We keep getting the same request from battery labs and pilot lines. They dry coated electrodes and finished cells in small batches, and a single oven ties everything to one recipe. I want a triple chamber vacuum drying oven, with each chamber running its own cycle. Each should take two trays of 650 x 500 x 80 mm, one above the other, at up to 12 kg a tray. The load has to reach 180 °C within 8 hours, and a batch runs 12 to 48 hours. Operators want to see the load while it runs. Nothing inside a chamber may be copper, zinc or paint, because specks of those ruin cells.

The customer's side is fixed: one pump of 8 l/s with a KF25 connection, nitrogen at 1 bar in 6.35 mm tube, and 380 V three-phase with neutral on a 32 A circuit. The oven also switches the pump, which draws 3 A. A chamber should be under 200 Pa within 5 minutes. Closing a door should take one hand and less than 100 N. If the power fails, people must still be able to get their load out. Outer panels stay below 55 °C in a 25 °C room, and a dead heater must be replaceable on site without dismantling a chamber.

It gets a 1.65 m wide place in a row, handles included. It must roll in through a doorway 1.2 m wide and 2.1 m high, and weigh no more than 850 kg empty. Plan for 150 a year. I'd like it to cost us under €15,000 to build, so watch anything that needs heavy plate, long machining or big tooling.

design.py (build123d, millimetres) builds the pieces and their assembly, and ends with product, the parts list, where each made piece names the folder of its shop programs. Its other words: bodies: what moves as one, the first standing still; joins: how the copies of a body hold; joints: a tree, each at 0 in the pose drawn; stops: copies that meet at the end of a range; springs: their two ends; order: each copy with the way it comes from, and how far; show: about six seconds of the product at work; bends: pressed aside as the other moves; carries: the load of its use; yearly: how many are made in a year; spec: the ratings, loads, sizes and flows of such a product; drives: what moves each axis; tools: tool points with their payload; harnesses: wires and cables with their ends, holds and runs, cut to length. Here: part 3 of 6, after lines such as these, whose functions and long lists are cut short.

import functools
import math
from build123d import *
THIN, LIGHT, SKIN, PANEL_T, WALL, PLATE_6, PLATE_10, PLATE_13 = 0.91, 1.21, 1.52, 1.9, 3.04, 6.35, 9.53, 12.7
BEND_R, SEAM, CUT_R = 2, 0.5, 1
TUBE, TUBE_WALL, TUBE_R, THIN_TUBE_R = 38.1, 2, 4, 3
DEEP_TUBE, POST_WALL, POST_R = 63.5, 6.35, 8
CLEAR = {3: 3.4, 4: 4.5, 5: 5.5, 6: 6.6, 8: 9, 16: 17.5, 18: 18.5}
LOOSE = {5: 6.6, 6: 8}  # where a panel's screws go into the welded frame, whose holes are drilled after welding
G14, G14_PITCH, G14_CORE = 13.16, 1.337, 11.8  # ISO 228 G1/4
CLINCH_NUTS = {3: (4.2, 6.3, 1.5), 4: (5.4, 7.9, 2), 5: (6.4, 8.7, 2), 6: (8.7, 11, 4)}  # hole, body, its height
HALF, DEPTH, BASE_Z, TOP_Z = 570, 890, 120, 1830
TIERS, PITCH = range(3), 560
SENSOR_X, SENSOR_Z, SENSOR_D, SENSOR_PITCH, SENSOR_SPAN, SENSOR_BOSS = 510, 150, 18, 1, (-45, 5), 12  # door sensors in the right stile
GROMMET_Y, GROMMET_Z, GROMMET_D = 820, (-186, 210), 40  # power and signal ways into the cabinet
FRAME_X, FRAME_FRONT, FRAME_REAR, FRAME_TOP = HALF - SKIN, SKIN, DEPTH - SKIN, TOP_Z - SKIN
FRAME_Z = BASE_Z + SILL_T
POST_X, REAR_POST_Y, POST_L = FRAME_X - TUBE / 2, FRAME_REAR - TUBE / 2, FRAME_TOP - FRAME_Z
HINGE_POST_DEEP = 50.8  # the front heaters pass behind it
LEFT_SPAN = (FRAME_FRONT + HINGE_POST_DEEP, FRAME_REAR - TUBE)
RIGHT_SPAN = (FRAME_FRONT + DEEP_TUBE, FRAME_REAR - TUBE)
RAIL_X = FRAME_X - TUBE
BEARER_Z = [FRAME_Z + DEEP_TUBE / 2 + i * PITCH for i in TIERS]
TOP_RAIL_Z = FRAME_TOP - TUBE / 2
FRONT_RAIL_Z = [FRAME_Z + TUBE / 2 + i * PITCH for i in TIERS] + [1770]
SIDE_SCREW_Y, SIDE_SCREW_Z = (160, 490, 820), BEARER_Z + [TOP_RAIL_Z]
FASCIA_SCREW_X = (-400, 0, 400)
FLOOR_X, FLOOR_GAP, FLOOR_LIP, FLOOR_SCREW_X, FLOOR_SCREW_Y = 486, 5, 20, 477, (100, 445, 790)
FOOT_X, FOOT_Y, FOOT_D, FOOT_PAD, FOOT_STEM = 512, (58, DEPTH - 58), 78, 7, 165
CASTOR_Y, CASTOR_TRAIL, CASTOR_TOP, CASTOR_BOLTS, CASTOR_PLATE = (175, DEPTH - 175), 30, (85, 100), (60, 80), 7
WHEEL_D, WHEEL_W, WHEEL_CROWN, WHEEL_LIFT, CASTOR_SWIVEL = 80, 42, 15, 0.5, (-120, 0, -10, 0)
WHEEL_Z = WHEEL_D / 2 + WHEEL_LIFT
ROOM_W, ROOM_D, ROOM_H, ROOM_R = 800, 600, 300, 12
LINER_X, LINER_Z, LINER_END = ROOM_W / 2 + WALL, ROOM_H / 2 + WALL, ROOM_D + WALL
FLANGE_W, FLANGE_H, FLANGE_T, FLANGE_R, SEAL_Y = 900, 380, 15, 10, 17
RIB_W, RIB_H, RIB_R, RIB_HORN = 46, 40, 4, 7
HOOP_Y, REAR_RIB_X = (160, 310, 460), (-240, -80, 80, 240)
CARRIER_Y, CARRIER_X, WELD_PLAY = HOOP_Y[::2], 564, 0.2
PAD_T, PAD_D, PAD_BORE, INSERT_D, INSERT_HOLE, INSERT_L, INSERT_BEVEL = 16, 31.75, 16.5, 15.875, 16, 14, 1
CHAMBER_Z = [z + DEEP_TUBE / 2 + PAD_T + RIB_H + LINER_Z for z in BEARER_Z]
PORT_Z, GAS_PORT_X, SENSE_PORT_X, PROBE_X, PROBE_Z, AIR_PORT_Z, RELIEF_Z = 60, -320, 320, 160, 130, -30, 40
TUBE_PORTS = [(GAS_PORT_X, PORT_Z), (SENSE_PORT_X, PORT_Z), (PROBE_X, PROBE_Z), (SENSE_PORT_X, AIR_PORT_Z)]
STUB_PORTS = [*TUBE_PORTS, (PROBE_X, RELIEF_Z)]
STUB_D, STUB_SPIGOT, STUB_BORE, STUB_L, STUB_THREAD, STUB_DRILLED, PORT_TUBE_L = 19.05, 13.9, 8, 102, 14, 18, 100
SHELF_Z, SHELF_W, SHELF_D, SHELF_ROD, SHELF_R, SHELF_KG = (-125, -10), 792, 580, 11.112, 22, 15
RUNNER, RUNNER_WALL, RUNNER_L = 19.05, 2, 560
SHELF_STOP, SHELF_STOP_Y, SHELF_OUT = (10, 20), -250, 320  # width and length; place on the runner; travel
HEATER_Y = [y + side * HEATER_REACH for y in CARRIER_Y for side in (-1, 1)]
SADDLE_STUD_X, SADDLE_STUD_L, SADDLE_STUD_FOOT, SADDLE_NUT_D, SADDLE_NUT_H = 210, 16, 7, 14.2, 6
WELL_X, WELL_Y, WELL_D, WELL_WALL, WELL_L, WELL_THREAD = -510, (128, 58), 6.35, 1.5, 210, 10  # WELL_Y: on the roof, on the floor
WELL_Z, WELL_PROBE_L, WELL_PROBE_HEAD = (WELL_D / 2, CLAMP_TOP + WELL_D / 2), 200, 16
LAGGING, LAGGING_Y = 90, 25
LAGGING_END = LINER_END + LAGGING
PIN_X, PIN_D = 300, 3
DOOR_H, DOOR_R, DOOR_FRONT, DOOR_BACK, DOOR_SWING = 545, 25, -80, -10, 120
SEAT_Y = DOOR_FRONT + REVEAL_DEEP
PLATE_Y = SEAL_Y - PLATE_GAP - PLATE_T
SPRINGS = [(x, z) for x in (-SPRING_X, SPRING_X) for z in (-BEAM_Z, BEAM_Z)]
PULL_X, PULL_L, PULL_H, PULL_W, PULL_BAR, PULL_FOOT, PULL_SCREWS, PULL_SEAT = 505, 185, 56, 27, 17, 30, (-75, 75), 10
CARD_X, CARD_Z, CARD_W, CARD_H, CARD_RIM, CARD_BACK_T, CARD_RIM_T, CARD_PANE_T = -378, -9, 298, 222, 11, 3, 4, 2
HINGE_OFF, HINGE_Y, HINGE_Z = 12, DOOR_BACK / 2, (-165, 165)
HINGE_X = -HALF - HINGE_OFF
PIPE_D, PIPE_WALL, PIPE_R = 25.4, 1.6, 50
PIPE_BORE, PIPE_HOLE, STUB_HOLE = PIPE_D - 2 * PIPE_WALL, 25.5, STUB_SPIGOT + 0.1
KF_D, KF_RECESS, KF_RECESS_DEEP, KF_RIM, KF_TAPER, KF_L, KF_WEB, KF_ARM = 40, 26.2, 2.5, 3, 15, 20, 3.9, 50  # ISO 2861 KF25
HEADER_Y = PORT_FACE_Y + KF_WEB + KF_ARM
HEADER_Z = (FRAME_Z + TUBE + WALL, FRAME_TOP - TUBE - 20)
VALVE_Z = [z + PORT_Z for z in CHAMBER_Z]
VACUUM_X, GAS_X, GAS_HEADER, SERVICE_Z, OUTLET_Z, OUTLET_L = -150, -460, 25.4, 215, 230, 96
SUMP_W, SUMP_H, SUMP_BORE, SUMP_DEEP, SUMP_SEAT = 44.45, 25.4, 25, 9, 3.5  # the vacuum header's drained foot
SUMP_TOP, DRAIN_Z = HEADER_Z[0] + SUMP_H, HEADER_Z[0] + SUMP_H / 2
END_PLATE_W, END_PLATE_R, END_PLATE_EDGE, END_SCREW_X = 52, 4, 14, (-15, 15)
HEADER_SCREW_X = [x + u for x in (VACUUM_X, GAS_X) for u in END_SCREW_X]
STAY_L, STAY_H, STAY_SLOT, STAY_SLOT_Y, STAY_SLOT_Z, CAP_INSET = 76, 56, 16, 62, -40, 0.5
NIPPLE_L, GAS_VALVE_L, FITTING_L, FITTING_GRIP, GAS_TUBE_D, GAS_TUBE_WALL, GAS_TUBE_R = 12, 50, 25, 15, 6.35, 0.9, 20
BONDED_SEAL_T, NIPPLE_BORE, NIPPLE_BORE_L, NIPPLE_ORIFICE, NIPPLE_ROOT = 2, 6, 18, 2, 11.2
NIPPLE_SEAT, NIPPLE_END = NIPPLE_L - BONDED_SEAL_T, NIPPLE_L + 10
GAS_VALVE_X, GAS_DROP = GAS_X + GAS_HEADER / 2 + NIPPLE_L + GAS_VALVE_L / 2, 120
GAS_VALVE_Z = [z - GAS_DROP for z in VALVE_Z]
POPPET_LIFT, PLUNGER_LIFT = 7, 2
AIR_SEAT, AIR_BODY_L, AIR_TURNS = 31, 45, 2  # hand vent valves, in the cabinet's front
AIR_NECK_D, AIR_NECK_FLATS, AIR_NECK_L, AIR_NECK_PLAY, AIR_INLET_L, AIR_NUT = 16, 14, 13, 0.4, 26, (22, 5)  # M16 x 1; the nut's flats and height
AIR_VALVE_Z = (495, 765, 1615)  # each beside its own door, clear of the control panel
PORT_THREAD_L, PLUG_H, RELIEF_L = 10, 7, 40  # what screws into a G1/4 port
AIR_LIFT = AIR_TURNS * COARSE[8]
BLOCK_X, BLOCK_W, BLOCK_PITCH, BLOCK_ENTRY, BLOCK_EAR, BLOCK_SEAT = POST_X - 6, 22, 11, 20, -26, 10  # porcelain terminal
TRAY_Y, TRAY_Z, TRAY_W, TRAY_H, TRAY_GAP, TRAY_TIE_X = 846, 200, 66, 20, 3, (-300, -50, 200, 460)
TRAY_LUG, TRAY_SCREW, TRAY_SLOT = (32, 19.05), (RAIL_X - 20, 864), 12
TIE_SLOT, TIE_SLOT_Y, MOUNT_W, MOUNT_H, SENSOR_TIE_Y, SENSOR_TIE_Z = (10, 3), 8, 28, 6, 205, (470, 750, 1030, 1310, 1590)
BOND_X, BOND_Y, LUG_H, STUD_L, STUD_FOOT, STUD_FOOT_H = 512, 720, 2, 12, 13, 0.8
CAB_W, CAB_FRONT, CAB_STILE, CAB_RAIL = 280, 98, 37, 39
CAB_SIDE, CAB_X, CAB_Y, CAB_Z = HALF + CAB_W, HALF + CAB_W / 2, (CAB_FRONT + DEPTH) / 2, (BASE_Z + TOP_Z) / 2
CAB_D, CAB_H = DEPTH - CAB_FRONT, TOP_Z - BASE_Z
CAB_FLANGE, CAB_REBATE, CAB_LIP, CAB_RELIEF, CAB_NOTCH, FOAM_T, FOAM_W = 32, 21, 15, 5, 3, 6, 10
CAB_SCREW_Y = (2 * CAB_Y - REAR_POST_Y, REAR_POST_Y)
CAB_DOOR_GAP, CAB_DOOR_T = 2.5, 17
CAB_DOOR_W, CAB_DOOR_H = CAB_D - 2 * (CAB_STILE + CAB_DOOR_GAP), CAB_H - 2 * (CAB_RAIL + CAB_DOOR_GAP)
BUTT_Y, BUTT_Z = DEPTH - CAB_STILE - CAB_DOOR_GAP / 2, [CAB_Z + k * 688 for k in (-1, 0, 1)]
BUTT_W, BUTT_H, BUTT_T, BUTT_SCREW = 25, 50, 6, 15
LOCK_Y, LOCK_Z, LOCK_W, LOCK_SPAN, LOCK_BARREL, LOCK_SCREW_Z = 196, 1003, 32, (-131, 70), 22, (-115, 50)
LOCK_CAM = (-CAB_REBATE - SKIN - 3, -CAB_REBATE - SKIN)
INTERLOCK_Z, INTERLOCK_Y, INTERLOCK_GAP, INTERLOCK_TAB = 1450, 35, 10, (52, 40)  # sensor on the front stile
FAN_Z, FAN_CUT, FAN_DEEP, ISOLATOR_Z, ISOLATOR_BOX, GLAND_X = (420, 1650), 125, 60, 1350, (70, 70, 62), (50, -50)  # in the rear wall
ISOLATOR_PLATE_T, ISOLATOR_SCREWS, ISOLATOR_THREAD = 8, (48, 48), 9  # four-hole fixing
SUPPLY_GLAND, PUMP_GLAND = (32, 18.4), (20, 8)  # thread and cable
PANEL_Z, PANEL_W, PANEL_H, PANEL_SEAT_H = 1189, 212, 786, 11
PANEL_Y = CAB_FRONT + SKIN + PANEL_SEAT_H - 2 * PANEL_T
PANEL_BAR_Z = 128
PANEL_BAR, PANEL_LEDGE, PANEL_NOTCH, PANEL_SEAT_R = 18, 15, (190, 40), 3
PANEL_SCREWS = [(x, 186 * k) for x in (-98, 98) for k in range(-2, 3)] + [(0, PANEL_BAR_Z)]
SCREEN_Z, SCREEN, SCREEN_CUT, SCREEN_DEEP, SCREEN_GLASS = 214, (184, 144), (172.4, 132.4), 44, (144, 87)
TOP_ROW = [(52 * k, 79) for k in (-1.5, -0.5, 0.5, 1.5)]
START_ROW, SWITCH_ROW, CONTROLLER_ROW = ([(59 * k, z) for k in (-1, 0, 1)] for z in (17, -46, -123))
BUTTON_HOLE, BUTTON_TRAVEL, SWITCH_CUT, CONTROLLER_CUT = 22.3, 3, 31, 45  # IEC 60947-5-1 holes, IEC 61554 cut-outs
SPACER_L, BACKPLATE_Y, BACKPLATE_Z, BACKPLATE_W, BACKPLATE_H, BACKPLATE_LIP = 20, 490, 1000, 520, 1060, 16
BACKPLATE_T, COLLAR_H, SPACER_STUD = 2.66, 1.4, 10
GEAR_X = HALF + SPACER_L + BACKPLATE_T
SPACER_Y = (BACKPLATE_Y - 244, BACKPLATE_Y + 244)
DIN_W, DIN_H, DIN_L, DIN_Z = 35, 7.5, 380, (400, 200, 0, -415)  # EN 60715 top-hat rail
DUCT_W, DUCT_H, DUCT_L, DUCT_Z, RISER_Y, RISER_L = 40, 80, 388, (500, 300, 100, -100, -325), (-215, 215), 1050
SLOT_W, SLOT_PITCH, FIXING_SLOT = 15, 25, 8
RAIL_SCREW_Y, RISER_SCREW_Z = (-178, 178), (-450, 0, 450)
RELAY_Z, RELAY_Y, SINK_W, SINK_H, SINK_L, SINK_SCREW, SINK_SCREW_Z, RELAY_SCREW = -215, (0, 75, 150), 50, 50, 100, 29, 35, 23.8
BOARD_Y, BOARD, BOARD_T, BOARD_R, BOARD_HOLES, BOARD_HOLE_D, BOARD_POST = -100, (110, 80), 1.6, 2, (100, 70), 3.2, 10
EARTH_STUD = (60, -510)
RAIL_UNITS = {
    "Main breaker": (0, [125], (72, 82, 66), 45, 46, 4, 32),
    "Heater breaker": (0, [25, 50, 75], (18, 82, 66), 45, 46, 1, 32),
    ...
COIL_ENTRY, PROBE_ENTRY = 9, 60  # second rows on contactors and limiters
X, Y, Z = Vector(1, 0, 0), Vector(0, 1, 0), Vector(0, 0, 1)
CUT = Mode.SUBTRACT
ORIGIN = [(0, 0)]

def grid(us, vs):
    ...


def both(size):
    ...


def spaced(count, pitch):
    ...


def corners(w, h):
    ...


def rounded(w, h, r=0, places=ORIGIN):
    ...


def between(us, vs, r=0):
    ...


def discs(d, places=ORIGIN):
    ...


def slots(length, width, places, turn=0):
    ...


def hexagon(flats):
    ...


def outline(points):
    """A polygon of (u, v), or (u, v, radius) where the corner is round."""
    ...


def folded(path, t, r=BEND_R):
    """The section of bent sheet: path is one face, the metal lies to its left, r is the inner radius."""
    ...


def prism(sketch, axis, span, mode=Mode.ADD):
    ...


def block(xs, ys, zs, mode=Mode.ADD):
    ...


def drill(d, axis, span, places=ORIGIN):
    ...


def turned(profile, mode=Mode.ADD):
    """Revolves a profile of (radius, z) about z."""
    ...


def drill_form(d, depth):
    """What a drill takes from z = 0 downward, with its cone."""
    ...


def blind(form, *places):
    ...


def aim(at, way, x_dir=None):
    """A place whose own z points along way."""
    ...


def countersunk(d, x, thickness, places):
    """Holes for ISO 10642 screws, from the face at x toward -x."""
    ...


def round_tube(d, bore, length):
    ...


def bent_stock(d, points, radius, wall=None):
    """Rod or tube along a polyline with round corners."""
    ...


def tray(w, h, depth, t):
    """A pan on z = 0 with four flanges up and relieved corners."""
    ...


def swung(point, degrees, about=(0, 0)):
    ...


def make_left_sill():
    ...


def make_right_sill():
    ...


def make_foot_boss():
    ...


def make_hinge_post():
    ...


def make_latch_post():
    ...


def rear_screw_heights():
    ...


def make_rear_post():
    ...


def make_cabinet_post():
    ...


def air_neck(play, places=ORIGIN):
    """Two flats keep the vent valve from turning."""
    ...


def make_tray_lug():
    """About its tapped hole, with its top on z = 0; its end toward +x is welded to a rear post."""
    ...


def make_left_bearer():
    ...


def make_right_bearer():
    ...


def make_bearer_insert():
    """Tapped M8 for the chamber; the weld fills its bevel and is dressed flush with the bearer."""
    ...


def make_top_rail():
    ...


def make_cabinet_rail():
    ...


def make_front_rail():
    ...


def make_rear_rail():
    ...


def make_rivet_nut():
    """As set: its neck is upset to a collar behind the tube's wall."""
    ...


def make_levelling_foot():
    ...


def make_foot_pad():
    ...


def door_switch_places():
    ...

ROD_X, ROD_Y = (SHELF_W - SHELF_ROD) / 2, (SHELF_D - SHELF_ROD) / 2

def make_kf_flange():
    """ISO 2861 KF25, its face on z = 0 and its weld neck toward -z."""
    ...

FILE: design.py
def make_header_end():
    """Bears a header's foot and reaches back to the lower rear rail."""
    reach = REAR_POST_Y - HEADER_Y
    with BuildPart() as part:
        prism(between(both(END_PLATE_W / 2), (-END_PLATE_W / 2, reach + END_PLATE_EDGE), END_PLATE_R), "z", both(WALL / 2))
        drill(CLEAR[5], "z", both(WALL / 2), grid(END_SCREW_X, [reach]))
    return part.part


def header_cap(width):
    with BuildPart() as part:
        prism(rounded(width - 2 * CAP_INSET, width - 2 * CAP_INSET, THIN_TUBE_R - CAP_INSET), "z", (0, WALL))
    return part.part


def make_vacuum_header_cap():
    return header_cap(TUBE)


def make_gas_header_cap():
    return header_cap(GAS_HEADER)


def make_header_stay():
    """A loose angle from the stud on a header (y = 0) to the upper rear rail (z = 0); its slots take up 5 each way in height."""
    with BuildPart() as part:
        prism(folded([(STAY_L, 0), (0, 0), (0, -STAY_H)], WALL, RIB_R), "x", both(END_PLATE_W / 2))
        prism(slots(STAY_SLOT, CLEAR[5], grid(END_SCREW_X, [STAY_SLOT_Y]), 90), "z", (-WALL, 0), CUT)
        prism(slots(STAY_SLOT, CLEAR[5], [(0, STAY_SLOT_Z)], 90), "y", (0, WALL), CUT)
    return part.part


NIPPLE_NOSE = [(NIPPLE_ROOT / 2, NIPPLE_END), (G14 / 2, NIPPLE_END - 1), (G14 / 2, NIPPLE_SEAT), (STUB_D / 2, NIPPLE_SEAT)]


def make_valve_nipple():
    """Welded into the gas header at z = 0; G1/4 outside, with a seat for the bonded seal. Its orifice passes 60 l/min at 1 bar."""
    with BuildPart() as part:
        turned([(0, NIPPLE_END), *NIPPLE_NOSE, (STUB_D / 2, 0), (STUB_SPIGOT / 2, 0), (STUB_SPIGOT / 2, -PIPE_WALL), (0, -PIPE_WALL)])
        prism(discs(G14 + 1) - discs(NIPPLE_ROOT), "z", (NIPPLE_SEAT, NIPPLE_L), CUT)
        blind(drill_form(NIPPLE_BORE, NIPPLE_BORE_L), Pos(0, 0, NIPPLE_END))
        drill(NIPPLE_ORIFICE, "z", (-PIPE_WALL, NIPPLE_END))
    return part.part


GAS_BACK = HEADER_Y - (SEAL_Y + LINER_END + STUB_L + FITTING_L - FITTING_GRIP)
GAS_ACROSS = GAS_VALVE_X + GAS_VALVE_L / 2 + FITTING_L - FITTING_GRIP - GAS_PORT_X
GAS_TUBE_PATH = [Vector(0, 0, 0), Vector(0, GAS_BACK, 0), Vector(0, GAS_BACK, -GAS_DROP), Vector(GAS_ACROSS, GAS_BACK, -GAS_DROP)]


def make_gas_tube():
    """From the chamber's fitting back, down and across to the valve's; the drop takes up the hot chamber's growth."""
    return bent_stock(GAS_TUBE_D, GAS_TUBE_PATH, GAS_TUBE_R, GAS_TUBE_WALL)


def make_tube_fitting():
    """G1/4 to 6.35 tube, bored through; it seats on z = 0."""
    with BuildPart() as part:
        prism(discs(G14), "z", (-PORT_THREAD_L, 0))
        prism(hexagon(19), "z", (0, PLUG_H))
        prism(discs(11), "z", (PLUG_H, 12))
        prism(hexagon(14), "z", (12, FITTING_L))
        drill(GAS_TUBE_D, "z", (-PORT_THREAD_L, FITTING_L))
    return part.part


def make_thermocouple():
    """From z = 0 at the fitting's mouth."""
    r = GAS_TUBE_D / 2
    with BuildPart() as part:
        turned([(0, -280), (r, -280, 2.5), (r, 20), (5, 20), (5, 50), (0, 50)])
    return part.part


def make_vent_valve():
    """Its shoulder lies on the cabinet's front at z = 0. The neck has two flats and ends in the hose's nut; air comes in by two side holes over the seat."""
    with BuildPart() as part:
        prism(hexagon(AIR_NUT[0]), "z", (0, AIR_SEAT - 6))
        prism(discs(16), "z", (0, AIR_BODY_L))
        prism(air_neck(0), "z", (-AIR_NECK_L, 0))
        prism(discs(10), "z", (-AIR_INLET_L, 0))
        prism(hexagon(12), "z", (-AIR_INLET_L, 10 - AIR_INLET_L))
        drill(GAS_TUBE_D, "z", (-AIR_INLET_L, -AIR_NECK_L))
        drill(4, "z", (-AIR_NECK_L, AIR_SEAT))
        drill(10.1, "z", (AIR_SEAT, AIR_SEAT + 4 + AIR_LIFT))
        drill(8, "z", (AIR_SEAT, AIR_BODY_L))
        drill(3, "y", both(10), [(0, AIR_SEAT + 1.6)])
    return part.part


def make_vent_knob():
    poppet, knob = AIR_SEAT + 4, AIR_BODY_L + 1
    with BuildPart() as part:
        turned([(0, AIR_SEAT), (5, AIR_SEAT), (5, poppet), (4, poppet), (4, knob), (12, knob), (12, knob + 12, 2), (0, knob + 12)])
        drill(5, "z", (knob, knob + 12), [swung((13, 0), 45 * k) for k in range(8)])
    return part.part


def make_vacuum_valve():
    """An angle valve about the crossing of its ports, which face -y and -z."""
    with BuildPart() as part:
        prism(rounded(48, 48, 6), "z", (-24, 34))
        prism(discs(PIPE_D), "z", (KF_L - KF_ARM, 0))
        prism(discs(PIPE_D), "y", (KF_L - KF_ARM, 0))
        for way in (-Y, -Z):
            add(aim(way * KF_ARM, way) * make_kf_flange())
        drill(40, "z", (-16, 16))
        drill(PIPE_BORE, "z", (-KF_ARM, 0))
        drill(PIPE_BORE, "y", (-KF_ARM, 0))
        drill(10.06, "z", (0, 24 + POPPET_LIFT))
    return part.part


def make_vacuum_poppet():
    with BuildPart() as part:
        turned([(0, -16), (15, -16), (15, -11), (5, -9), (5, 24), (0, 24)])
    return part.part


def make_vacuum_coil():
    with BuildPart() as part:
        turned([(0, 34), (32, 34), (32, 112, 5), (0, 112)])
        block((0, 58), both(14), (66, 96))
    return part.part


def make_gas_valve():
    """Flow is along +x: in over the seat, down the orifice and out."""
    end = GAS_VALVE_L / 2
    with BuildPart() as part:
        block(both(end), both(13), (-12, 20))
        prism(discs(14), "z", (20, 50))
        for side in both(1):
            drill(G14, "x", (side * end, side * (end - 12)))
        drill(22, "z", (9, 16))
        drill(5, "x", (-end, -6))
        drill(4, "z", (0, 9), [(-8.5, 0), (0, 0)])
        drill(5, "x", (-2.5, end))
        drill(9.06, "z", (9, 42 + PLUNGER_LIFT))
    return part.part


def make_gas_plunger():
    with BuildPart() as part:
        prism(discs(9), "z", (9, 42))
    return part.part


def make_gas_coil():
    with BuildPart() as part:
        prism(rounded(36, 30, 5), "z", (20, 56))
        block((0, 44), both(13), (26, 52))
        drill(14, "z", (20, 50))
    return part.part


# ---------------------------------------------------------------- cabinet

def cabinet_wall(side):
    """Front (1) or rear (-1) wall about its outer face's middle: a flange to the body, and the door's stile with its rebate."""
    w, back = CAB_W / 2, CAB_W / 2 - CAB_REBATE
    path = [(-w, CAB_FLANGE), (-w, 0), (w, 0), (w, CAB_STILE), (back, CAB_STILE), (back, CAB_STILE + CAB_LIP)]
    prism(folded([(x, side * y) for x, y in path][::side], SKIN), "z", both(CAB_H / 2 - SKIN))
    drill(LOOSE[5], "x", (-w, SKIN - w), [(side * (CAB_SCREW_Y[0] - CAB_FRONT), z - CAB_Z) for z in SIDE_SCREW_Z])


def butt_holes(side):
    return [(BUTT_Y + side * BUTT_SCREW, z + v) for z in BUTT_Z for v in both(BUTT_SCREW)]


def make_cabinet_front():
    with BuildPart() as part:
        cabinet_wall(1)
        prism(rounded(PANEL_W, PANEL_H, CUT_R, [(0, PANEL_Z - CAB_Z)]), "y", (0, SKIN), CUT)
        for z in AIR_VALVE_Z:
            prism(air_neck(AIR_NECK_PLAY, [(0, z - CAB_Z)]), "y", (0, SKIN), CUT)
    return part.part

def make_cabinet_rear():
    face = (-SKIN, 0)
    with BuildPart() as part:
        cabinet_wall(-1)
        prism(rounded(FAN_CUT, FAN_CUT, CUT_R, [(0, z - CAB_Z) for z in FAN_Z]), "y", face, CUT)
        drill(BUTTON_HOLE, "y", face, [(0, ISOLATOR_Z - CAB_Z)])
        drill(CLEAR[4], "y", face, [(x, ISOLATOR_Z - CAB_Z + z) for x, z in corners(*ISOLATOR_SCREWS)])
        for x, (d, _) in zip(GLAND_X, (SUPPLY_GLAND, PUMP_GLAND)):
            drill(d + SEAM, "y", face, [(x, SERVICE_Z - CAB_Z)])
        drill(CLINCH_NUTS[5][0], "x", (CAB_W / 2 - SKIN, CAB_W / 2), [(y - DEPTH, z - CAB_Z) for y, z in butt_holes(1)])
    return part.part


def make_cabinet_end():
    """Roof and floor alike, the outer face on z = 0; the door's rail is folded from it between the stiles."""
    w, back, span = CAB_W / 2, CAB_W / 2 - CAB_REBATE, CAB_D / 2 - CAB_STILE
    with BuildPart() as part:
        prism(folded([(back, -CAB_RAIL - CAB_LIP), (back, -CAB_RAIL), (w, -CAB_RAIL), (w, 0), (-w, 0)], SKIN), "y", both(span))
        for side in both(1):
            block(both(w), (side * span, side * CAB_D / 2), (-SKIN, 0))
            block((w - CAB_RELIEF, w), (side * span, side * (span + SKIN)), (-SKIN, 0), CUT)
            block((0, back + CAB_NOTCH), (side * (span - CAB_LIP - SEAM), side * span), (-CAB_RAIL - CAB_LIP, -CAB_RAIL / 2), CUT)
    return part.part


def make_cabinet_door():
    """A pan whose outer face is z = 0; its x runs toward the front and its y up."""
    with BuildPart() as part:
        tray(CAB_DOOR_W, CAB_DOOR_H, CAB_DOOR_T, LIGHT)
        for d, places in ((CLINCH_NUTS[5][0], butt_holes(-1)), (LOCK_BARREL + SEAM, [(LOCK_Y, LOCK_Z)]),
                          (CLEAR[4], [(LOCK_Y, LOCK_Z + v) for v in LOCK_SCREW_Z])):
            drill(d, "z", (0, LIGHT), [(CAB_Y - y, z - CAB_Z) for y, z in places])
    return part.part


def make_sensor_tab():
    """Spot welded behind the lip of the front stile, whose edge is y = 0."""
    length, height = INTERLOCK_TAB
    with BuildPart() as part:
        prism(between((BEND_R, length), both(height / 2), BEND_R), "x", (-SKIN, 0))
        drill(CLEAR[SENSOR_D], "x", (-SKIN, 0), [(INTERLOCK_Y, 0)])
    return part.part


def foam_strip(length):
    with BuildPart() as part:
        block((0, FOAM_T), both(FOAM_W / 2), both(length / 2))
    return part.part


def make_long_foam_strip():
    return foam_strip(CAB_DOOR_H)


def make_short_foam_strip():
    return foam_strip(CAB_DOOR_W - 2 * CAB_LIP)


def butt_leaf(side, knuckles, gaps):
    prism(between((0, side * BUTT_W), both(BUTT_H / 2), 2), "x", (-BUTT_T, 0))
    for span in gaps:
        block(both(BUTT_T), both(BUTT_T + 0.3), span, CUT)
    for span in knuckles:
        prism(discs(2 * BUTT_T - 0.2), "z", span)
    countersunk(5, 0, BUTT_T, grid([side * BUTT_SCREW], both(BUTT_SCREW)))


def make_cabinet_hinge_frame_leaf():
    with BuildPart() as part:
        butt_leaf(1, [(-BUTT_H / 2, -12), (12.1, BUTT_H / 2)], [(-12, 12.1)])
        prism(discs(5), "z", both(BUTT_H / 2))
    return part.part


def make_cabinet_hinge_door_leaf():
    with BuildPart() as part:
        butt_leaf(-1, [both(12)], [(-BUTT_H / 2, -12), (12, BUTT_H / 2)])
        drill(5.08, "z", both(12))
    return part.part


def make_lock_body():
    """The escutcheon about the spindle, on x = 0, with the key cylinder's cover at its top."""
    low, high = LOCK_SPAN
    with BuildPart() as part:
        prism(outline([(0, low), (9, low, 3), (9, 16), (22, 16, 2), (22, high - 10, 6), (12, high, 4), (0, high)]), "y", both(LOCK_W / 2))
        chamfer([e for e in part.edges() if abs(e.center().Y) > LOCK_W / 2 - 0.1 and e.center().X > 0.1], 1.5)
        prism(discs(LOCK_BARREL), "x", (-CAB_REBATE - SKIN + 0.1, 0))
        drill(12.08, "x", (-CAB_REBATE - SKIN, 9))
        drill(4, "x", (0, 8), grid([0], LOCK_SCREW_Z))
    return part.part


def make_lock_handle():
    """The lever, with its spindle and the square that turns the cam."""
    with BuildPart() as part:
        prism(outline([(13, 0), (30, 0), (24, LOCK_SPAN[0] + 7, 5), (13, LOCK_SPAN[0] + 7, 4)]), "y", both(11))
        fillet([e for e in part.edges() if abs(e.center().Y) > 10.9 and e.center().Z < -0.1], 3)
        prism(discs(27), "x", (9, 31))
        prism(discs(12), "x", (LOCK_CAM[1], 9))
        prism(rounded(8, 8), "x", LOCK_CAM)
        drill(4, "x", (LOCK_CAM[0], LOCK_CAM[0] + 10))
    return part.part


def make_lock_cam():
    """Lies behind the front stile's lip."""
    with BuildPart() as part:
        prism(between((CAB_FRONT + CAB_STILE + 5 - LOCK_Y, 11), both(10), 5), "x", (LOCK_CAM[0] - 1, LOCK_CAM[1]))
        prism(rounded(8, 8), "x", LOCK_CAM, CUT)
        drill(CLEAR[4], "x", (LOCK_CAM[0] - 1, LOCK_CAM[1]))
    return part.part


def barbs(w, h, sheet):
    """The clips of a unit that goes into a cut-out w x h from z > 0, and catches behind the sheet."""
    for side in both(1):
        prism(outline([(side * (h / 2 - 1), -sheet), (side * (h / 2 + 0.6), -sheet), (side * (h / 2 - 1), -sheet - 8)]), "x", both(w / 4))


def vent(depth):
    """A louvred grille with the hollow frame for its filter mat, on z = 0."""
    prism(rounded(150, 150, 5), "z", (0, 6))
    prism(rounded(FAN_CUT - 0.4, FAN_CUT - 0.4, 3), "z", (-depth, 0))
    barbs(FAN_CUT, FAN_CUT, SKIN)
    drill(116, "z", (-depth, 0))
    prism(rounded(116, 6, 0, grid([0], range(-50, 51, 10))), "z", (0, 6), CUT)


def make_filter_fan():
    with BuildPart() as part:
        vent(FAN_DEEP)
        prism(discs(46), "z", (-FAN_DEEP, -25))
        for w, h in ((120, 6), (6, 120)):
            prism(rounded(w, h), "z", (-FAN_DEEP, 4 - FAN_DEEP))
    return part.part


def make_exit_filter():
    with BuildPart() as part:
        vent(20)
    return part.part


def gland(d, cable):
    with BuildPart() as part:
        prism(discs(d), "z", (-10, 0))
        prism(hexagon(d + 5), "z", (0, 5))
        turned([(0, 5), (d / 2 + 0.5, 5), (d / 2 + 0.5, 30, 5), (0, 30)])
        prism(hexagon(d + 5), "z", (11, 23))
        drill(cable, "z", (-10, 30))
    return part.part


def gland_nut(d):
    return nut(d, d + 7, 6)


def wire_entries(w, h, ways, z, sides=(-1, 1)):
    for side in sides:
        prism(rounded(min(7, 0.7 * w / ways), min(7, w / ways), 0, grid(spaced(ways, w / ways), [z])), "y", (side * h / 2, side * (h / 2 - 5)), CUT)


def make_isolator_front():
    with BuildPart() as part:
        prism(rounded(64, 64, 5), "z", (0, ISOLATOR_PLATE_T))
        prism(discs(22), "z", (-14, 0))
        drill(CLEAR[4], "z", (0, ISOLATOR_PLATE_T), corners(*ISOLATOR_SCREWS))
        drill(8.08, "z", (-4, ISOLATOR_PLATE_T))
        drill(12, "z", (-7.1, -4))
    return part.part


def make_isolator_knob():
    with BuildPart() as part:
        turned([(0, -7), (5.8, -7), (5.8, -4.1), (4, -4.1), (4, 8), (24, 8), (23, 16), (0, 16)])
        prism(rounded(12, 46, 4), "z", (16, 32))
    return part.part


def make_isolator_switch():
    """Four poles and a through terminal for the earth. Four screws through front and wall go into its brass inserts, and take the switching torque."""
    w, h, depth = ISOLATOR_BOX
    with BuildPart() as part:
        prism(rounded(w, h, 3), "z", (-depth, 0))
        drill(BUTTON_HOLE, "z", (-14, 0))
        drill(4, "z", (-ISOLATOR_THREAD, 0), corners(*ISOLATOR_SCREWS))
        wire_entries(w, h, 5, 16 - depth)
        drill(6, "z", (-depth, 4 - depth), grid(spaced(5, w / 5), both(h / 2 - 8)))
    return part.part


# ---------------------------------------------------------------- control panel

def make_panel_seat():
    """A shallow pan welded behind the cabinet's opening; its back is z = 0."""
    w, h = PANEL_W / 2 - PANEL_LEDGE, PANEL_H / 2 - PANEL_LEDGE
    with BuildPart() as part:
        tray(PANEL_W + 2 * PANEL_T, PANEL_H + 2 * PANEL_T, PANEL_SEAT_H, PANEL_T)
        for span in ((-h, PANEL_BAR_Z - PANEL_BAR / 2), (PANEL_BAR_Z + PANEL_BAR / 2, h)):
            prism(between(both(w), span, PANEL_SEAT_R), "z", (0, PANEL_T), CUT)
        prism(rounded(*PANEL_NOTCH, PANEL_SEAT_R, [(0, TOP_ROW[0][1])]), "z", (0, PANEL_T), CUT)
        drill(CLINCH_NUTS[4][0], "z", (0, PANEL_T), PANEL_SCREWS)
    return part.part


def make_control_panel():
    span = (-PANEL_T, 0)
    with BuildPart() as part:
        prism(rounded(PANEL_W - 2 * BEND_R, PANEL_H - 2 * BEND_R, BEND_R), "z", span)
        prism(rounded(*SCREEN_CUT, 0, [(0, SCREEN_Z)]), "z", span, CUT)
        prism(rounded(SWITCH_CUT, SWITCH_CUT, 0, SWITCH_ROW), "z", span, CUT)
        prism(rounded(CONTROLLER_CUT, CONTROLLER_CUT, 0, CONTROLLER_ROW), "z", span, CUT)
        drill(BUTTON_HOLE, "z", span, TOP_ROW + START_ROW)
        drill(CLEAR[4], "z", span, PANEL_SCREWS)
    return part.part


def instrument(bezel, proud, cut, depth, display):
    """A case that clips into the panel at z = 0, with a recess for its display."""
    with BuildPart() as part:
        prism(rounded(*bezel, 2), "z", (0, proud))
        chamfer(part.edges().group_by(Axis.Z)[-1], 0.8)
        prism(rounded(cut[0] - 0.4, cut[1] - 0.4, 1), "z", (-depth, 0))
        barbs(*cut, PANEL_T)
        add(display, mode=CUT)
    return part.part


def display(size, proud, rise=0):
    with BuildPart() as part:
        prism(rounded(*size, 0.5, [(0, rise)]), "z", (proud - 1.5, proud))
    return part.part


def make_touchscreen_glass():
    return display(SCREEN_GLASS, 6)


def make_touchscreen():
    return instrument(SCREEN, 6, SCREEN_CUT, SCREEN_DEEP, make_touchscreen_glass())


def make_pressure_display():
    return display((20, 19), 9, 2)


def make_pressure_switch():
    with BuildPart() as part:
        add(instrument((34.5, 34.5), 9, (SWITCH_CUT, SWITCH_CUT), 26, make_pressure_display()))
        prism(rounded(6, 3.5, 1, grid((-8, 0, 8), [-12])), "z", (9, 9.6))
        prism(discs(12, [(0, -5)]), "z", (-44, -26))
    return part.part


def make_controller_display():
    return display((42, 32), 8, 5)


def make_temperature_controller():
    with BuildPart() as part:
        add(instrument((48, 48), 8, (CONTROLLER_CUT, CONTROLLER_CUT), 72, make_controller_display()))
        prism(rounded(8, 5, 1, grid((-15, -5, 5, 15), [-17])), "z", (8, 8.6))
    return part.part


def pilot_body(bezel_h):
    """A 22 mm device: bezel on z = 0, threaded barrel and contact block behind."""
    turned([(0, -18), (11, -18), (11, 0), (14.5, 0), (14.5, bezel_h - 2), (13, bezel_h), (0, bezel_h)])
    prism(rounded(17, 13, 2), "z", (-48, -18))


def make_button_body():
    with BuildPart() as part:
        pilot_body(11)
        drill(22.1, "z", (4 - BUTTON_TRAVEL, 11))
        drill(24, "z", (4 - BUTTON_TRAVEL, 6))
    return part.part


def make_button_cap():
    with BuildPart() as part:
        turned([(0, 4), (11.9, 4), (11.9, 6), (11, 6), (11, 15, 2), (0, 15)])
    return part.part


def make_alarm_lamp():
    with BuildPart() as part:
        pilot_body(7)
        turned([(0, 7), (13, 7), (13, 16, 4), (0, 16)])
    return part.part


def make_buzzer():
    with BuildPart() as part:
        pilot_body(7)
        turned([(0, 7), (13, 7), (13, 14, 2), (0, 14)])
        drill(2, "z", (11, 14), ORIGIN + [swung((6, 0), 60 * k) for k in range(6)])
    return part.part


def make_button_nut():
    return round_tube(28, 22, 7)


# ---------------------------------------------------------------- backplate and switchgear: x toward the rear, y up, z out from the plate

def rail_screws():
    return grid(RAIL_SCREW_Y, DIN_Z)


def duct_screws():
    return grid(RAIL_SCREW_Y, DUCT_Z) + grid(RISER_Y, RISER_SCREW_Z)


def sink_screws():
    return [(y + side * SINK_SCREW, RELAY_Z + side * SINK_SCREW_Z) for y in RELAY_Y for side in both(1)]


def board_posts():
    return [(BOARD_Y + u, RELAY_Z + v) for u, v in corners(*BOARD_HOLES)]


def make_backplate():
    """Its threads lie in drawn collars, which make them a diameter long."""
    w, span = BACKPLATE_W / 2, (-BACKPLATE_T - COLLAR_H, 0)
    with BuildPart() as part:
        prism(folded([(w, -BACKPLATE_LIP), (w, 0), (-w, 0), (-w, -BACKPLATE_LIP)], BACKPLATE_T, BEND_R + 1), "y", both(BACKPLATE_H / 2))
        drill(LOOSE[5], "z", span, [(y - BACKPLATE_Y, z - BACKPLATE_Z) for y, z in grid(SPACER_Y, BEARER_Z[1:])])
        for d, places in ((4, rail_screws() + duct_screws() + sink_screws()), (3, board_posts())):
            prism(discs(d + BACKPLATE_T, places), "z", span)
            drill(d, "z", span, places)
        drill(6, "z", span, [EARTH_STUD])
    return part.part


def spacer(d, flats, length, stud):
    """A hexagon pillar on z = 0, with a stud below and a tapped hole above."""
    with BuildPart() as part:
        prism(hexagon(flats), "z", (0, length))
        prism(discs(d), "z", (-stud, 0))
        drill(d, "z", (length * 0.35, length))
    return part.part


def make_backplate_spacer():
    return spacer(5, 10, SPACER_L, SPACER_STUD)


def make_board_spacer():
    return spacer(3, 5.5, BOARD_POST, 5)


def make_din_rail():
    w = DIN_W / 2
    with BuildPart() as part:
        prism(folded([(-w, DIN_H - 1), (-13.5, DIN_H - 1), (-13.5, 0), (13.5, 0), (13.5, DIN_H - 1), (w, DIN_H - 1)], 1, 0.5), "x", both(DIN_L / 2))
        prism(slots(FIXING_SLOT, CLEAR[4], grid(RAIL_SCREW_Y, [0])), "z", (0, 1), CUT)
    return part.part


def duct(length, screws, windows=()):
    """Slotted wiring duct along x; its fingers are broken out where another duct meets it."""
    count = int(length / SLOT_PITCH / 2 - 0.5)
    with BuildPart() as part:
        block(both(length / 2), both(DUCT_W / 2), (0, DUCT_H))
        block(both(length / 2), both(DUCT_W / 2 - 2), (2, DUCT_H), CUT)
        for width, places in ((SLOT_W, spaced(2 * count + 1, SLOT_PITCH)), (2 * SLOT_PITCH, windows)):
            if places:
                prism(rounded(width, DUCT_H, 0, grid(places, [DUCT_H / 2 + 7])), "y", both(DUCT_W), CUT)
        prism(rounded(1.2, 2, 0, grid(both(DUCT_W / 2), [DUCT_H - 4])), "x", both(length / 2), CUT)
        prism(slots(FIXING_SLOT, CLEAR[4], grid(screws, [0])), "z", (0, 2), CUT)
    return part.part


def duct_cover(length):
    w = DUCT_W / 2
    half = [(w, 0), (w, -3), (w - 0.5, -3), (w, -5), (w + 1, -5), (w + 1, 1.5)]
    with BuildPart() as part:
        prism(outline(half + [(-u, v) for u, v in half[::-1]]), "x", both(length / 2 - 1))
    return part.part


def make_cross_duct():
    return duct(DUCT_L, RAIL_SCREW_Y)


def make_riser_duct():
    return duct(RISER_L, RISER_SCREW_Z, DUCT_Z)


def make_cross_duct_cover():
    return duct_cover(DUCT_L)


def make_riser_duct_cover():
    return duct_cover(RISER_L)


def rail_unit(name):
    """A device that clips on the rail's face at z = 0: a nose between two rows of screw terminals."""
    _, _, (w, h, depth), nose, shoulder, ways, entry = RAIL_UNITS[name]
    rail = DIN_W / 2
    with BuildPart() as part:
        block(both(w / 2), both(h / 2), (-4, shoulder))
        block(both(w / 2), both(nose / 2), (shoulder, depth))
        half = [(rail, 0), (rail, -1), (rail - 0.6, -1), (rail + 0.5, -4)]
        prism(outline(half + [(-u, v) for u, v in half[::-1]]), "x", both(w / 2), CUT)
        drill(min(6, 0.6 * w / ways), "z", (shoulder - 4, shoulder), grid(spaced(ways, w / ways), both((h + nose) / 4)))
        wire_entries(w, h, ways, entry)
        if name.endswith("breaker"):
            block(both(w / 2 - 3), (2, 9), (depth, depth + 9))
        if name == "Main breaker":
            prism(discs(8, [(w / 2 - 10, -12)]), "z", (depth, depth + 2))  # the test button of its residual-current trip
        if name == "Contactor":
            wire_entries(w / 3, h, 2, COIL_ENTRY, [1])
        if name == "Temperature limiter":
            wire_entries(w / 2, h, 2, PROBE_ENTRY, [-1])
    return part.part


def make_heat_sink():
    """An extrusion with upright fins; the relay sits on its top."""
    w = SINK_W / 2
    with BuildPart() as part:
        block(both(SINK_SCREW + 5), both(SINK_L / 2), (0, 3))
        block(both(5), both(SINK_L / 2), (0, SINK_H))
        block(both(w), both(SINK_L / 2), (SINK_H - 5, SINK_H))
        prism(rounded(SINK_W - 2, 2, 0, grid([0], range(10, 40, 7))), "y", both(SINK_L / 2))
        drill(CLEAR[4], "z", (0, 3), [(side * SINK_SCREW, side * SINK_SCREW_Z) for side in both(1)])
        drill(4, "z", (SINK_H - 10, SINK_H), grid([0], both(RELAY_SCREW)))
    return part.part


def make_solid_state_relay():
    with BuildPart() as part:
        prism(rounded(45, 58, 2), "z", (0, 23))
        prism(rounded(10, 20, 4, grid([0], both(RELAY_SCREW + 5))), "z", (3, 23), CUT)
        prism(rounded(11, 12, 0, corners(28, 46)), "z", (17, 23), CUT)
        drill(CLEAR[4], "z", (0, 3), grid([0], both(RELAY_SCREW)))
    return part.part


def make_valve_board():
    """Drives the six solenoids, and keeps a chamber's two valves from opening together."""
    with BuildPart() as part:
        prism(rounded(*BOARD, BOARD_R), "z", (0, BOARD_T))
        drill(BOARD_HOLE_D, "z", (0, BOARD_T), corners(*BOARD_HOLES))
    return part.part


def make_earth_stud():
    with BuildPart() as part:
        turned([(0, 0), (3, 0), (3, 19.4), (2.4, 20), (0, 20)])
    return part.part


# ---------------------------------------------------------------- standard fasteners

def shank(d, length, top=0):
    tip = min(0.6, 0.12 * d)
    return [(0, -length), (d / 2 - tip, -length), (d / 2, tip - length), (d / 2, top)]


def cap_screw(d, length):
    head, key = {5: (8.5, 4), 6: (10, 5), 8: (13, 6)}[d]
    with BuildPart() as part:
        turned(shank(d, length) + [(head / 2, 0), (head / 2, 0.9 * d), (0.45 * head, d), (0, d)])
        prism(hexagon(key), "z", (0.45 * d, d), CUT)
    return part.part


def button_screw(d, length):
    r, h = 0.95 * d, 0.55 * d
    with BuildPart() as part:
        turned(shank(d, length) + [(r, 0), (r, 0.15 * h), (0.75 * r, 0.75 * h, 0.5 * d), (0.42 * r, h), (0, h)])
        prism(hexagon({3: 2, 4: 2.5, 5: 3}[d]), "z", (0.4 * h, h), CUT)
    return part.part


def flat_screw(d, length):
    with BuildPart() as part:
        turned(shank(d, length, -0.62 * d) + [(1.12 * d, 0), (0, 0)])
        prism(hexagon(0.6 * d), "z", (-0.44 * d, 0), CUT)
    return part.part


def hex_bolt(length):
    with BuildPart() as part:
        turned(shank(8, length) + [(0, 0)])
        prism(hexagon(13), "z", (0, 5.3))
    return part.part


def nut(d, flats, height):
    with BuildPart() as part:
        prism(hexagon(flats), "z", (0, height))
        drill(d, "z", (0, height))
    return part.part


def clinch_nut(d):
    shank_d, body_d, height = CLINCH_NUTS[d]
    with BuildPart() as part:
        turned([(d / 2, -0.9), (shank_d / 2, -0.9), (shank_d / 2, 0), (body_d / 2, 0), (body_d / 2, height), (d / 2, height)])
    return part.part


# ---------------------------------------------------------------- places

def each(frames, *places):
    return [frame * place for frame in frames for place in places]


def laid(piece, places):
    return [place * piece for place in places]


HERE, FLIP_X, FLIP_Y, FLIP_Z = Location(), Rot(180, 0, 0), Rot(0, 180, 0), Rot(0, 0, 180)
FEET = [Pos(x, y, 0) for x, y in grid(both(FOOT_X), FOOT_Y)]
CASTORS = [Pos(x, y, BASE_Z) for x, y in grid(both(FOOT_X), CASTOR_Y)]
FORKS = [place * Rot(0, 0, angle) for place, angle in zip(CASTORS, CASTOR_SWIVEL)]
WHEELS = each(FORKS, aim((0, CASTOR_TRAIL, WHEEL_Z - BASE_Z), X))
TOP_RAILS, REAR_POSTS = ("Top rail-1", "Cabinet rail-1"), ("Rear post-1", "Cabinet post-1")
RIVET_NUTS = {
    **{TOP_RAILS[k]: [aim((side * FRAME_X, y, TOP_RAIL_Z), X * side) for y in SIDE_SCREW_Y + CAB_SCREW_Y[:k]]
       + [Pos(side * POST_X, y, FRAME_TOP) for y in FLOOR_SCREW_Y] for k, side in enumerate(both(1))},
    **{REAR_POSTS[k]: [aim((side * POST_X, FRAME_REAR, z), Y) for z in rear_screw_heights()]
       + [aim((FRAME_X, REAR_POST_Y, z), X) for z in SIDE_SCREW_Z if side > 0] for k, side in enumerate(both(1))},
    **{f"Left bearer-{i + 1}": [aim((-FRAME_X, y, z), -X) for y in SIDE_SCREW_Y] for i, z in enumerate(BEARER_Z)},
    **{f"Right bearer-{i + 1}": [aim((FRAME_X, y, z), X) for y in SIDE_SCREW_Y + CAB_SCREW_Y[:1] + SPACER_Y * (i > 0)]
       + [Pos(BLOCK_X, GROMMET_Y + BLOCK_EAR, z + DEEP_TUBE / 2)] for i, z in enumerate(BEARER_Z)},
    **{f"Front rail-{k + 1}": [aim((x, FRAME_FRONT, z), -Y) for x in FASCIA_SCREW_X] for k, z in enumerate(FRONT_RAIL_Z)},
    "Rear rail-1": [Pos(x, REAR_POST_Y, FRAME_Z + TUBE) for x in HEADER_SCREW_X],
    "Rear rail-2": [aim((x, REAR_POST_Y, FRAME_TOP - TUBE), -Z) for x in HEADER_SCREW_X],
}
NUT_SEATS, NUT_PLACES = zip(*[(tube, place) for tube, places in RIVET_NUTS.items() for place in places])
CHAMBERS = [Pos(0, SEAL_Y, z) for z in CHAMBER_Z]
HEATERS = each(CHAMBERS, *[Pos(0, y, LINER_Z) for y in HEATER_Y], *[Pos(0, y, -LINER_Z) * FLIP_X for y in HEATER_Y])
FRONT_HEATERS = HEATERS[::len(HEATER_Y)]
SADDLES = each(CHAMBERS, *[Pos(0, y, LINER_Z) for y in CARRIER_Y], *[Pos(0, y, -LINER_Z) * FLIP_X for y in CARRIER_Y])
SADDLE_STUDS = each(SADDLES, *[Pos(x, 0, RIB_H) for x in both(SADDLE_STUD_X)])
WELLS = each(CHAMBERS, *[aim((WELL_X, y, side * (LINER_Z + z)), -X) for side, y, z in zip((1, -1), WELL_Y, WELL_Z)])
PINS = ([aim((x, y, side * (LINER_Z + LAGGING)), Z * side) for side in (1, -1) for x, y in grid(both(PIN_X), CARRIER_Y)]
        + [aim((side * (LINER_X + LAGGING), y, 0), X * side) for side in (1, -1) for y in CARRIER_Y]
        + [aim((x, LAGGING_END, 0), Y) for x in REAR_RIB_X[::3]])
PADS = each(CHAMBERS, *[Pos(x, y, -LINER_Z - RIB_H - PAD_T) for y in CARRIER_Y for x in both(POST_X)])
INLET, DRAIN = aim((GAS_X, HEADER_Y + GAS_HEADER / 2, SERVICE_Z), Y), aim((VACUUM_X, HEADER_Y + SUMP_W / 2, DRAIN_Z), Y)
STUBS, TUBE_STUBS, RELIEF_STUBS = (each(CHAMBERS, *[aim((x, LINER_END, z), Y) for x, z in ports]) for ports in (STUB_PORTS, TUBE_PORTS, STUB_PORTS[-1:]))
FITTING_Y = LINER_END + STUB_L + FITTING_L
AIR_VALVES = [aim((CAB_X, CAB_FRONT, z), -Y) for z in AIR_VALVE_Z]
SHELF_Y = ROOM_D - SHELF_D / 2
SHELVES = each(CHAMBERS, *[Pos(0, SHELF_Y, z) for z in SHELF_Z])
RUNNER_Z = RUNNER / 2 - RUNNER_WALL - SKIN - SHELF_ROD / 2
SHELF_STOPS = [place for y in (SHELF_STOP_Y, SHELF_STOP_Y + SHELF_STOP[1] + SHELF_OUT)
               for place in each(SHELVES, *[Pos(x, y, -SHELF_ROD / 2) for x in both(ROD_X)])]
DOORS = [Pos(0, 0, z) for z in CHAMBER_Z]
WINDOWS = each(DOORS, aim((0, SEAT_Y + PLATE_6, 0), Y), aim((0, PLATE_Y, 0), -Y))
GUIDES = each(DOORS, *[aim((x, PLATE_Y, z), -Y) for x, z in SPRINGS])
PULLS = each(DOORS, Pos(PULL_X, DOOR_FRONT, 0))
CARDS = each(DOORS, aim((CARD_X, DOOR_FRONT, CARD_Z), -Y))
HINGES = each(DOORS, *[Pos(HINGE_X, HINGE_Y, z) for z in HINGE_Z])
LATCHES = each(DOORS, Pos(HALF, 0, 0))
VALVES = [Pos(0, HEADER_Y, z) for z in VALVE_Z]
KF_JOINTS = each(VALVES, aim((0, -KF_ARM - KF_WEB / 2, 0), Y), Pos(0, 0, -KF_ARM - KF_WEB / 2))
KF_HALVES = each(KF_JOINTS, HERE, FLIP_Z)
OUTLET = aim((VACUUM_X, HEADER_Y + TUBE / 2 - PIPE_WALL, OUTLET_Z), Y)
OUTLET_Y = OUTLET.position.Y + OUTLET_L + KF_L
INLET_Y = HEADER_Y + GAS_HEADER / 2 + STUB_L + FITTING_L
GAS_VALVES = [Pos(GAS_VALVE_X, HEADER_Y, z) for z in GAS_VALVE_Z]
HEADER_ENDS = [Pos(x, HEADER_Y, HEADER_Z[0] - WALL / 2) for x in (VACUUM_X, GAS_X)]
STAYS = [Pos(x, HEADER_Y + width / 2 + STUD_FOOT_H, FRAME_TOP - TUBE) for x, width in ((VACUUM_X, TUBE), (GAS_X, GAS_HEADER))]
STAY_STUDS = each(STAYS, aim((0, 0, STAY_SLOT_Z), Y))
TRAY_LUGS = [Pos(side * TRAY_SCREW[0], TRAY_SCREW[1], z + TRAY_Z - LIGHT) * turn for side, turn in ((-1, FLIP_Z), (1, HERE)) for z in CHAMBER_Z]
HATCHES = each(DOORS, Pos(-HALF, 0, 0))
BUTTS = [Pos(CAB_SIDE + BUTT_T, BUTT_Y, z) for z in BUTT_Z]
LOCK = Pos(CAB_SIDE, LOCK_Y, LOCK_Z)
FOAM_INSET = BEND_R + FOAM_W / 2
GLANDS = [aim((CAB_X + x, DEPTH, SERVICE_Z), Y) for x in GLAND_X]
ISOLATOR = aim((CAB_X, DEPTH, ISOLATOR_Z), Y)
PANEL = aim((CAB_X, PANEL_Y, PANEL_Z), -Y)
BUTTONS = [PANEL * Pos(*p) for p in (TOP_ROW[0], *START_ROW, TOP_ROW[1])]
SIGNALS = [PANEL * Pos(*p) for p in TOP_ROW[2:]]
GEAR = aim((GEAR_X, BACKPLATE_Y, BACKPLATE_Z), X)
CROSS_DUCTS = [GEAR * Pos(0, z) for z in DUCT_Z]
RISER_DUCTS = [GEAR * Pos(y, 0) * Rot(0, 0, 90) for y in RISER_Y]
SINKS = [GEAR * Pos(y, RELAY_Z) for y in RELAY_Y]
DOOR_SWITCHES = [aim((x, 0, z), -Y) for x, z in door_switch_places()]
SENSOR_TAB = Pos(CAB_SIDE - CAB_REBATE - SKIN, CAB_FRONT + CAB_STILE, INTERLOCK_Z)
INTERLOCK_SEAT = SENSOR_TAB * aim((0, INTERLOCK_Y, 0), X)
INTERLOCK = INTERLOCK_SEAT * Pos(0, 0, CAB_REBATE + SKIN - LIGHT - INTERLOCK_GAP)
BLOCKS = [Pos(BLOCK_X, GROMMET_Y, z + DEEP_TUBE / 2) for z in BEARER_Z]

PROBES = each(CHAMBERS, aim((PROBE_X, FITTING_Y, PROBE_Z), Y))
CAB_REAR = DEPTH - SKIN
BONDS = {**{f"chamber {i + 1}": CHAMBERS[i] * aim((BOND_X, CARRIER_Y[1] + RIB_W / 2, -LINER_Z - 16), Y) for i in TIERS},
         "frame": Pos(POST_X, BOND_Y, BEARER_Z[0] + DEEP_TUBE / 2),
         "cabinet": aim((CAB_X, CAB_REAR, 560), -Y), "hinge": aim((CAB_SIDE - 55, CAB_REAR, 560), -Y), "door": aim((CAB_SIDE - LIGHT, 790, 860), -X),
         "skin": aim((HALF, 630, 330), X)}
MOUNTS = {
    **{f"feed {i + 1}{letter}": aim((side * RAIL_X, REAR_POST_Y, CHAMBER_Z[i] + z), X * -side, Z)
       for letter, side, z in (("a", -1, 90), ("b", 1, 90), ("c", 1, -70)) for i in TIERS},
    **{f"sensor {k + 1}": aim((HALF, SENSOR_TIE_Y, z), X, Z) for k, z in enumerate(SENSOR_TIE_Z)},
    **{f"trunk {k + 1}": aim((HALF + 58, CAB_REAR, z), -Y, Z) for k, z in enumerate((740, 980, 1300, 1560))},
    **{f"foot {k + 1}": aim((HALF, y, 420), X, Y) for k, y in enumerate((700, 520))},
    **{f"supply {k + 1}": aim((CAB_X + 35, CAB_REAR, z), -Y, Z) for k, z in enumerate((680, 900, 1120))},
    "heater": aim((HALF, BACKPLATE_Y + RISER_Y[1] + 45, 340), X, Z),
    "pump": aim((CAB_X + GLAND_X[1], 620, BASE_Z + SKIN), Z, Y),
}


def on_rail(name):
    row, places = RAIL_UNITS[name][:2]
    return [GEAR * Pos(u, DIN_Z[row], DIN_H) for u in places]


def clipped_on(name):
    return laid(rail_unit(name), on_rail(name))


if __name__ == "__main__":
    assembly = Compound(children=[
        Pos(-FOOT_X, 0, BASE_Z) * make_left_sill(),  # Left sill-1
        Pos(FOOT_X, 0, BASE_Z) * make_right_sill(),  # Right sill-1
        *laid(make_foot_boss(), each(FEET, Pos(0, 0, FRAME_Z))),  # Foot boss
        Pos(-POST_X, FRAME_FRONT + HINGE_POST_DEEP / 2, FRAME_Z) * make_hinge_post(),  # Hinge post-1
        Pos(POST_X, FRAME_FRONT + DEEP_TUBE / 2, FRAME_Z) * make_latch_post(),  # Latch post-1
        Pos(-POST_X, REAR_POST_Y, FRAME_Z) * make_rear_post(),  # Rear post-1
        Pos(POST_X, REAR_POST_Y, FRAME_Z) * make_cabinet_post(),  # Cabinet post-1
        *laid(make_tray_lug(), TRAY_LUGS),  # Tray lug
        *laid(make_left_bearer(), [Pos(-POST_X, LEFT_SPAN[0], z) for z in BEARER_Z]),  # Left bearer
        *laid(make_right_bearer(), [Pos(POST_X, RIGHT_SPAN[0], z) for z in BEARER_Z]),  # Right bearer
        *laid(make_bearer_insert(), each(PADS, Pos(0, 0, -INSERT_L))),  # Bearer insert
        Pos(-POST_X, LEFT_SPAN[0], TOP_RAIL_Z) * make_top_rail(),  # Top rail-1
        Pos(POST_X, RIGHT_SPAN[0], TOP_RAIL_Z) * make_cabinet_rail(),  # Cabinet rail-1
        *laid(make_front_rail(), [Pos(0, FRAME_FRONT + TUBE / 2, z) for z in FRONT_RAIL_Z]),  # Front rail
        *laid(make_rear_rail(), [Pos(0, REAR_POST_Y, FRONT_RAIL_Z[0]), Pos(0, REAR_POST_Y, TOP_RAIL_Z) * FLIP_X]),  # Rear rail
        *laid(make_rivet_nut(), NUT_PLACES),  # Rivet nut
        *laid(make_levelling_foot(), FEET),  # Levelling foot
        *laid(make_foot_pad(), FEET),  # Foot pad
        *laid(nut(16, 24, 8), each(FEET, Pos(0, 0, BASE_Z) * FLIP_X)),  # Foot lock nut
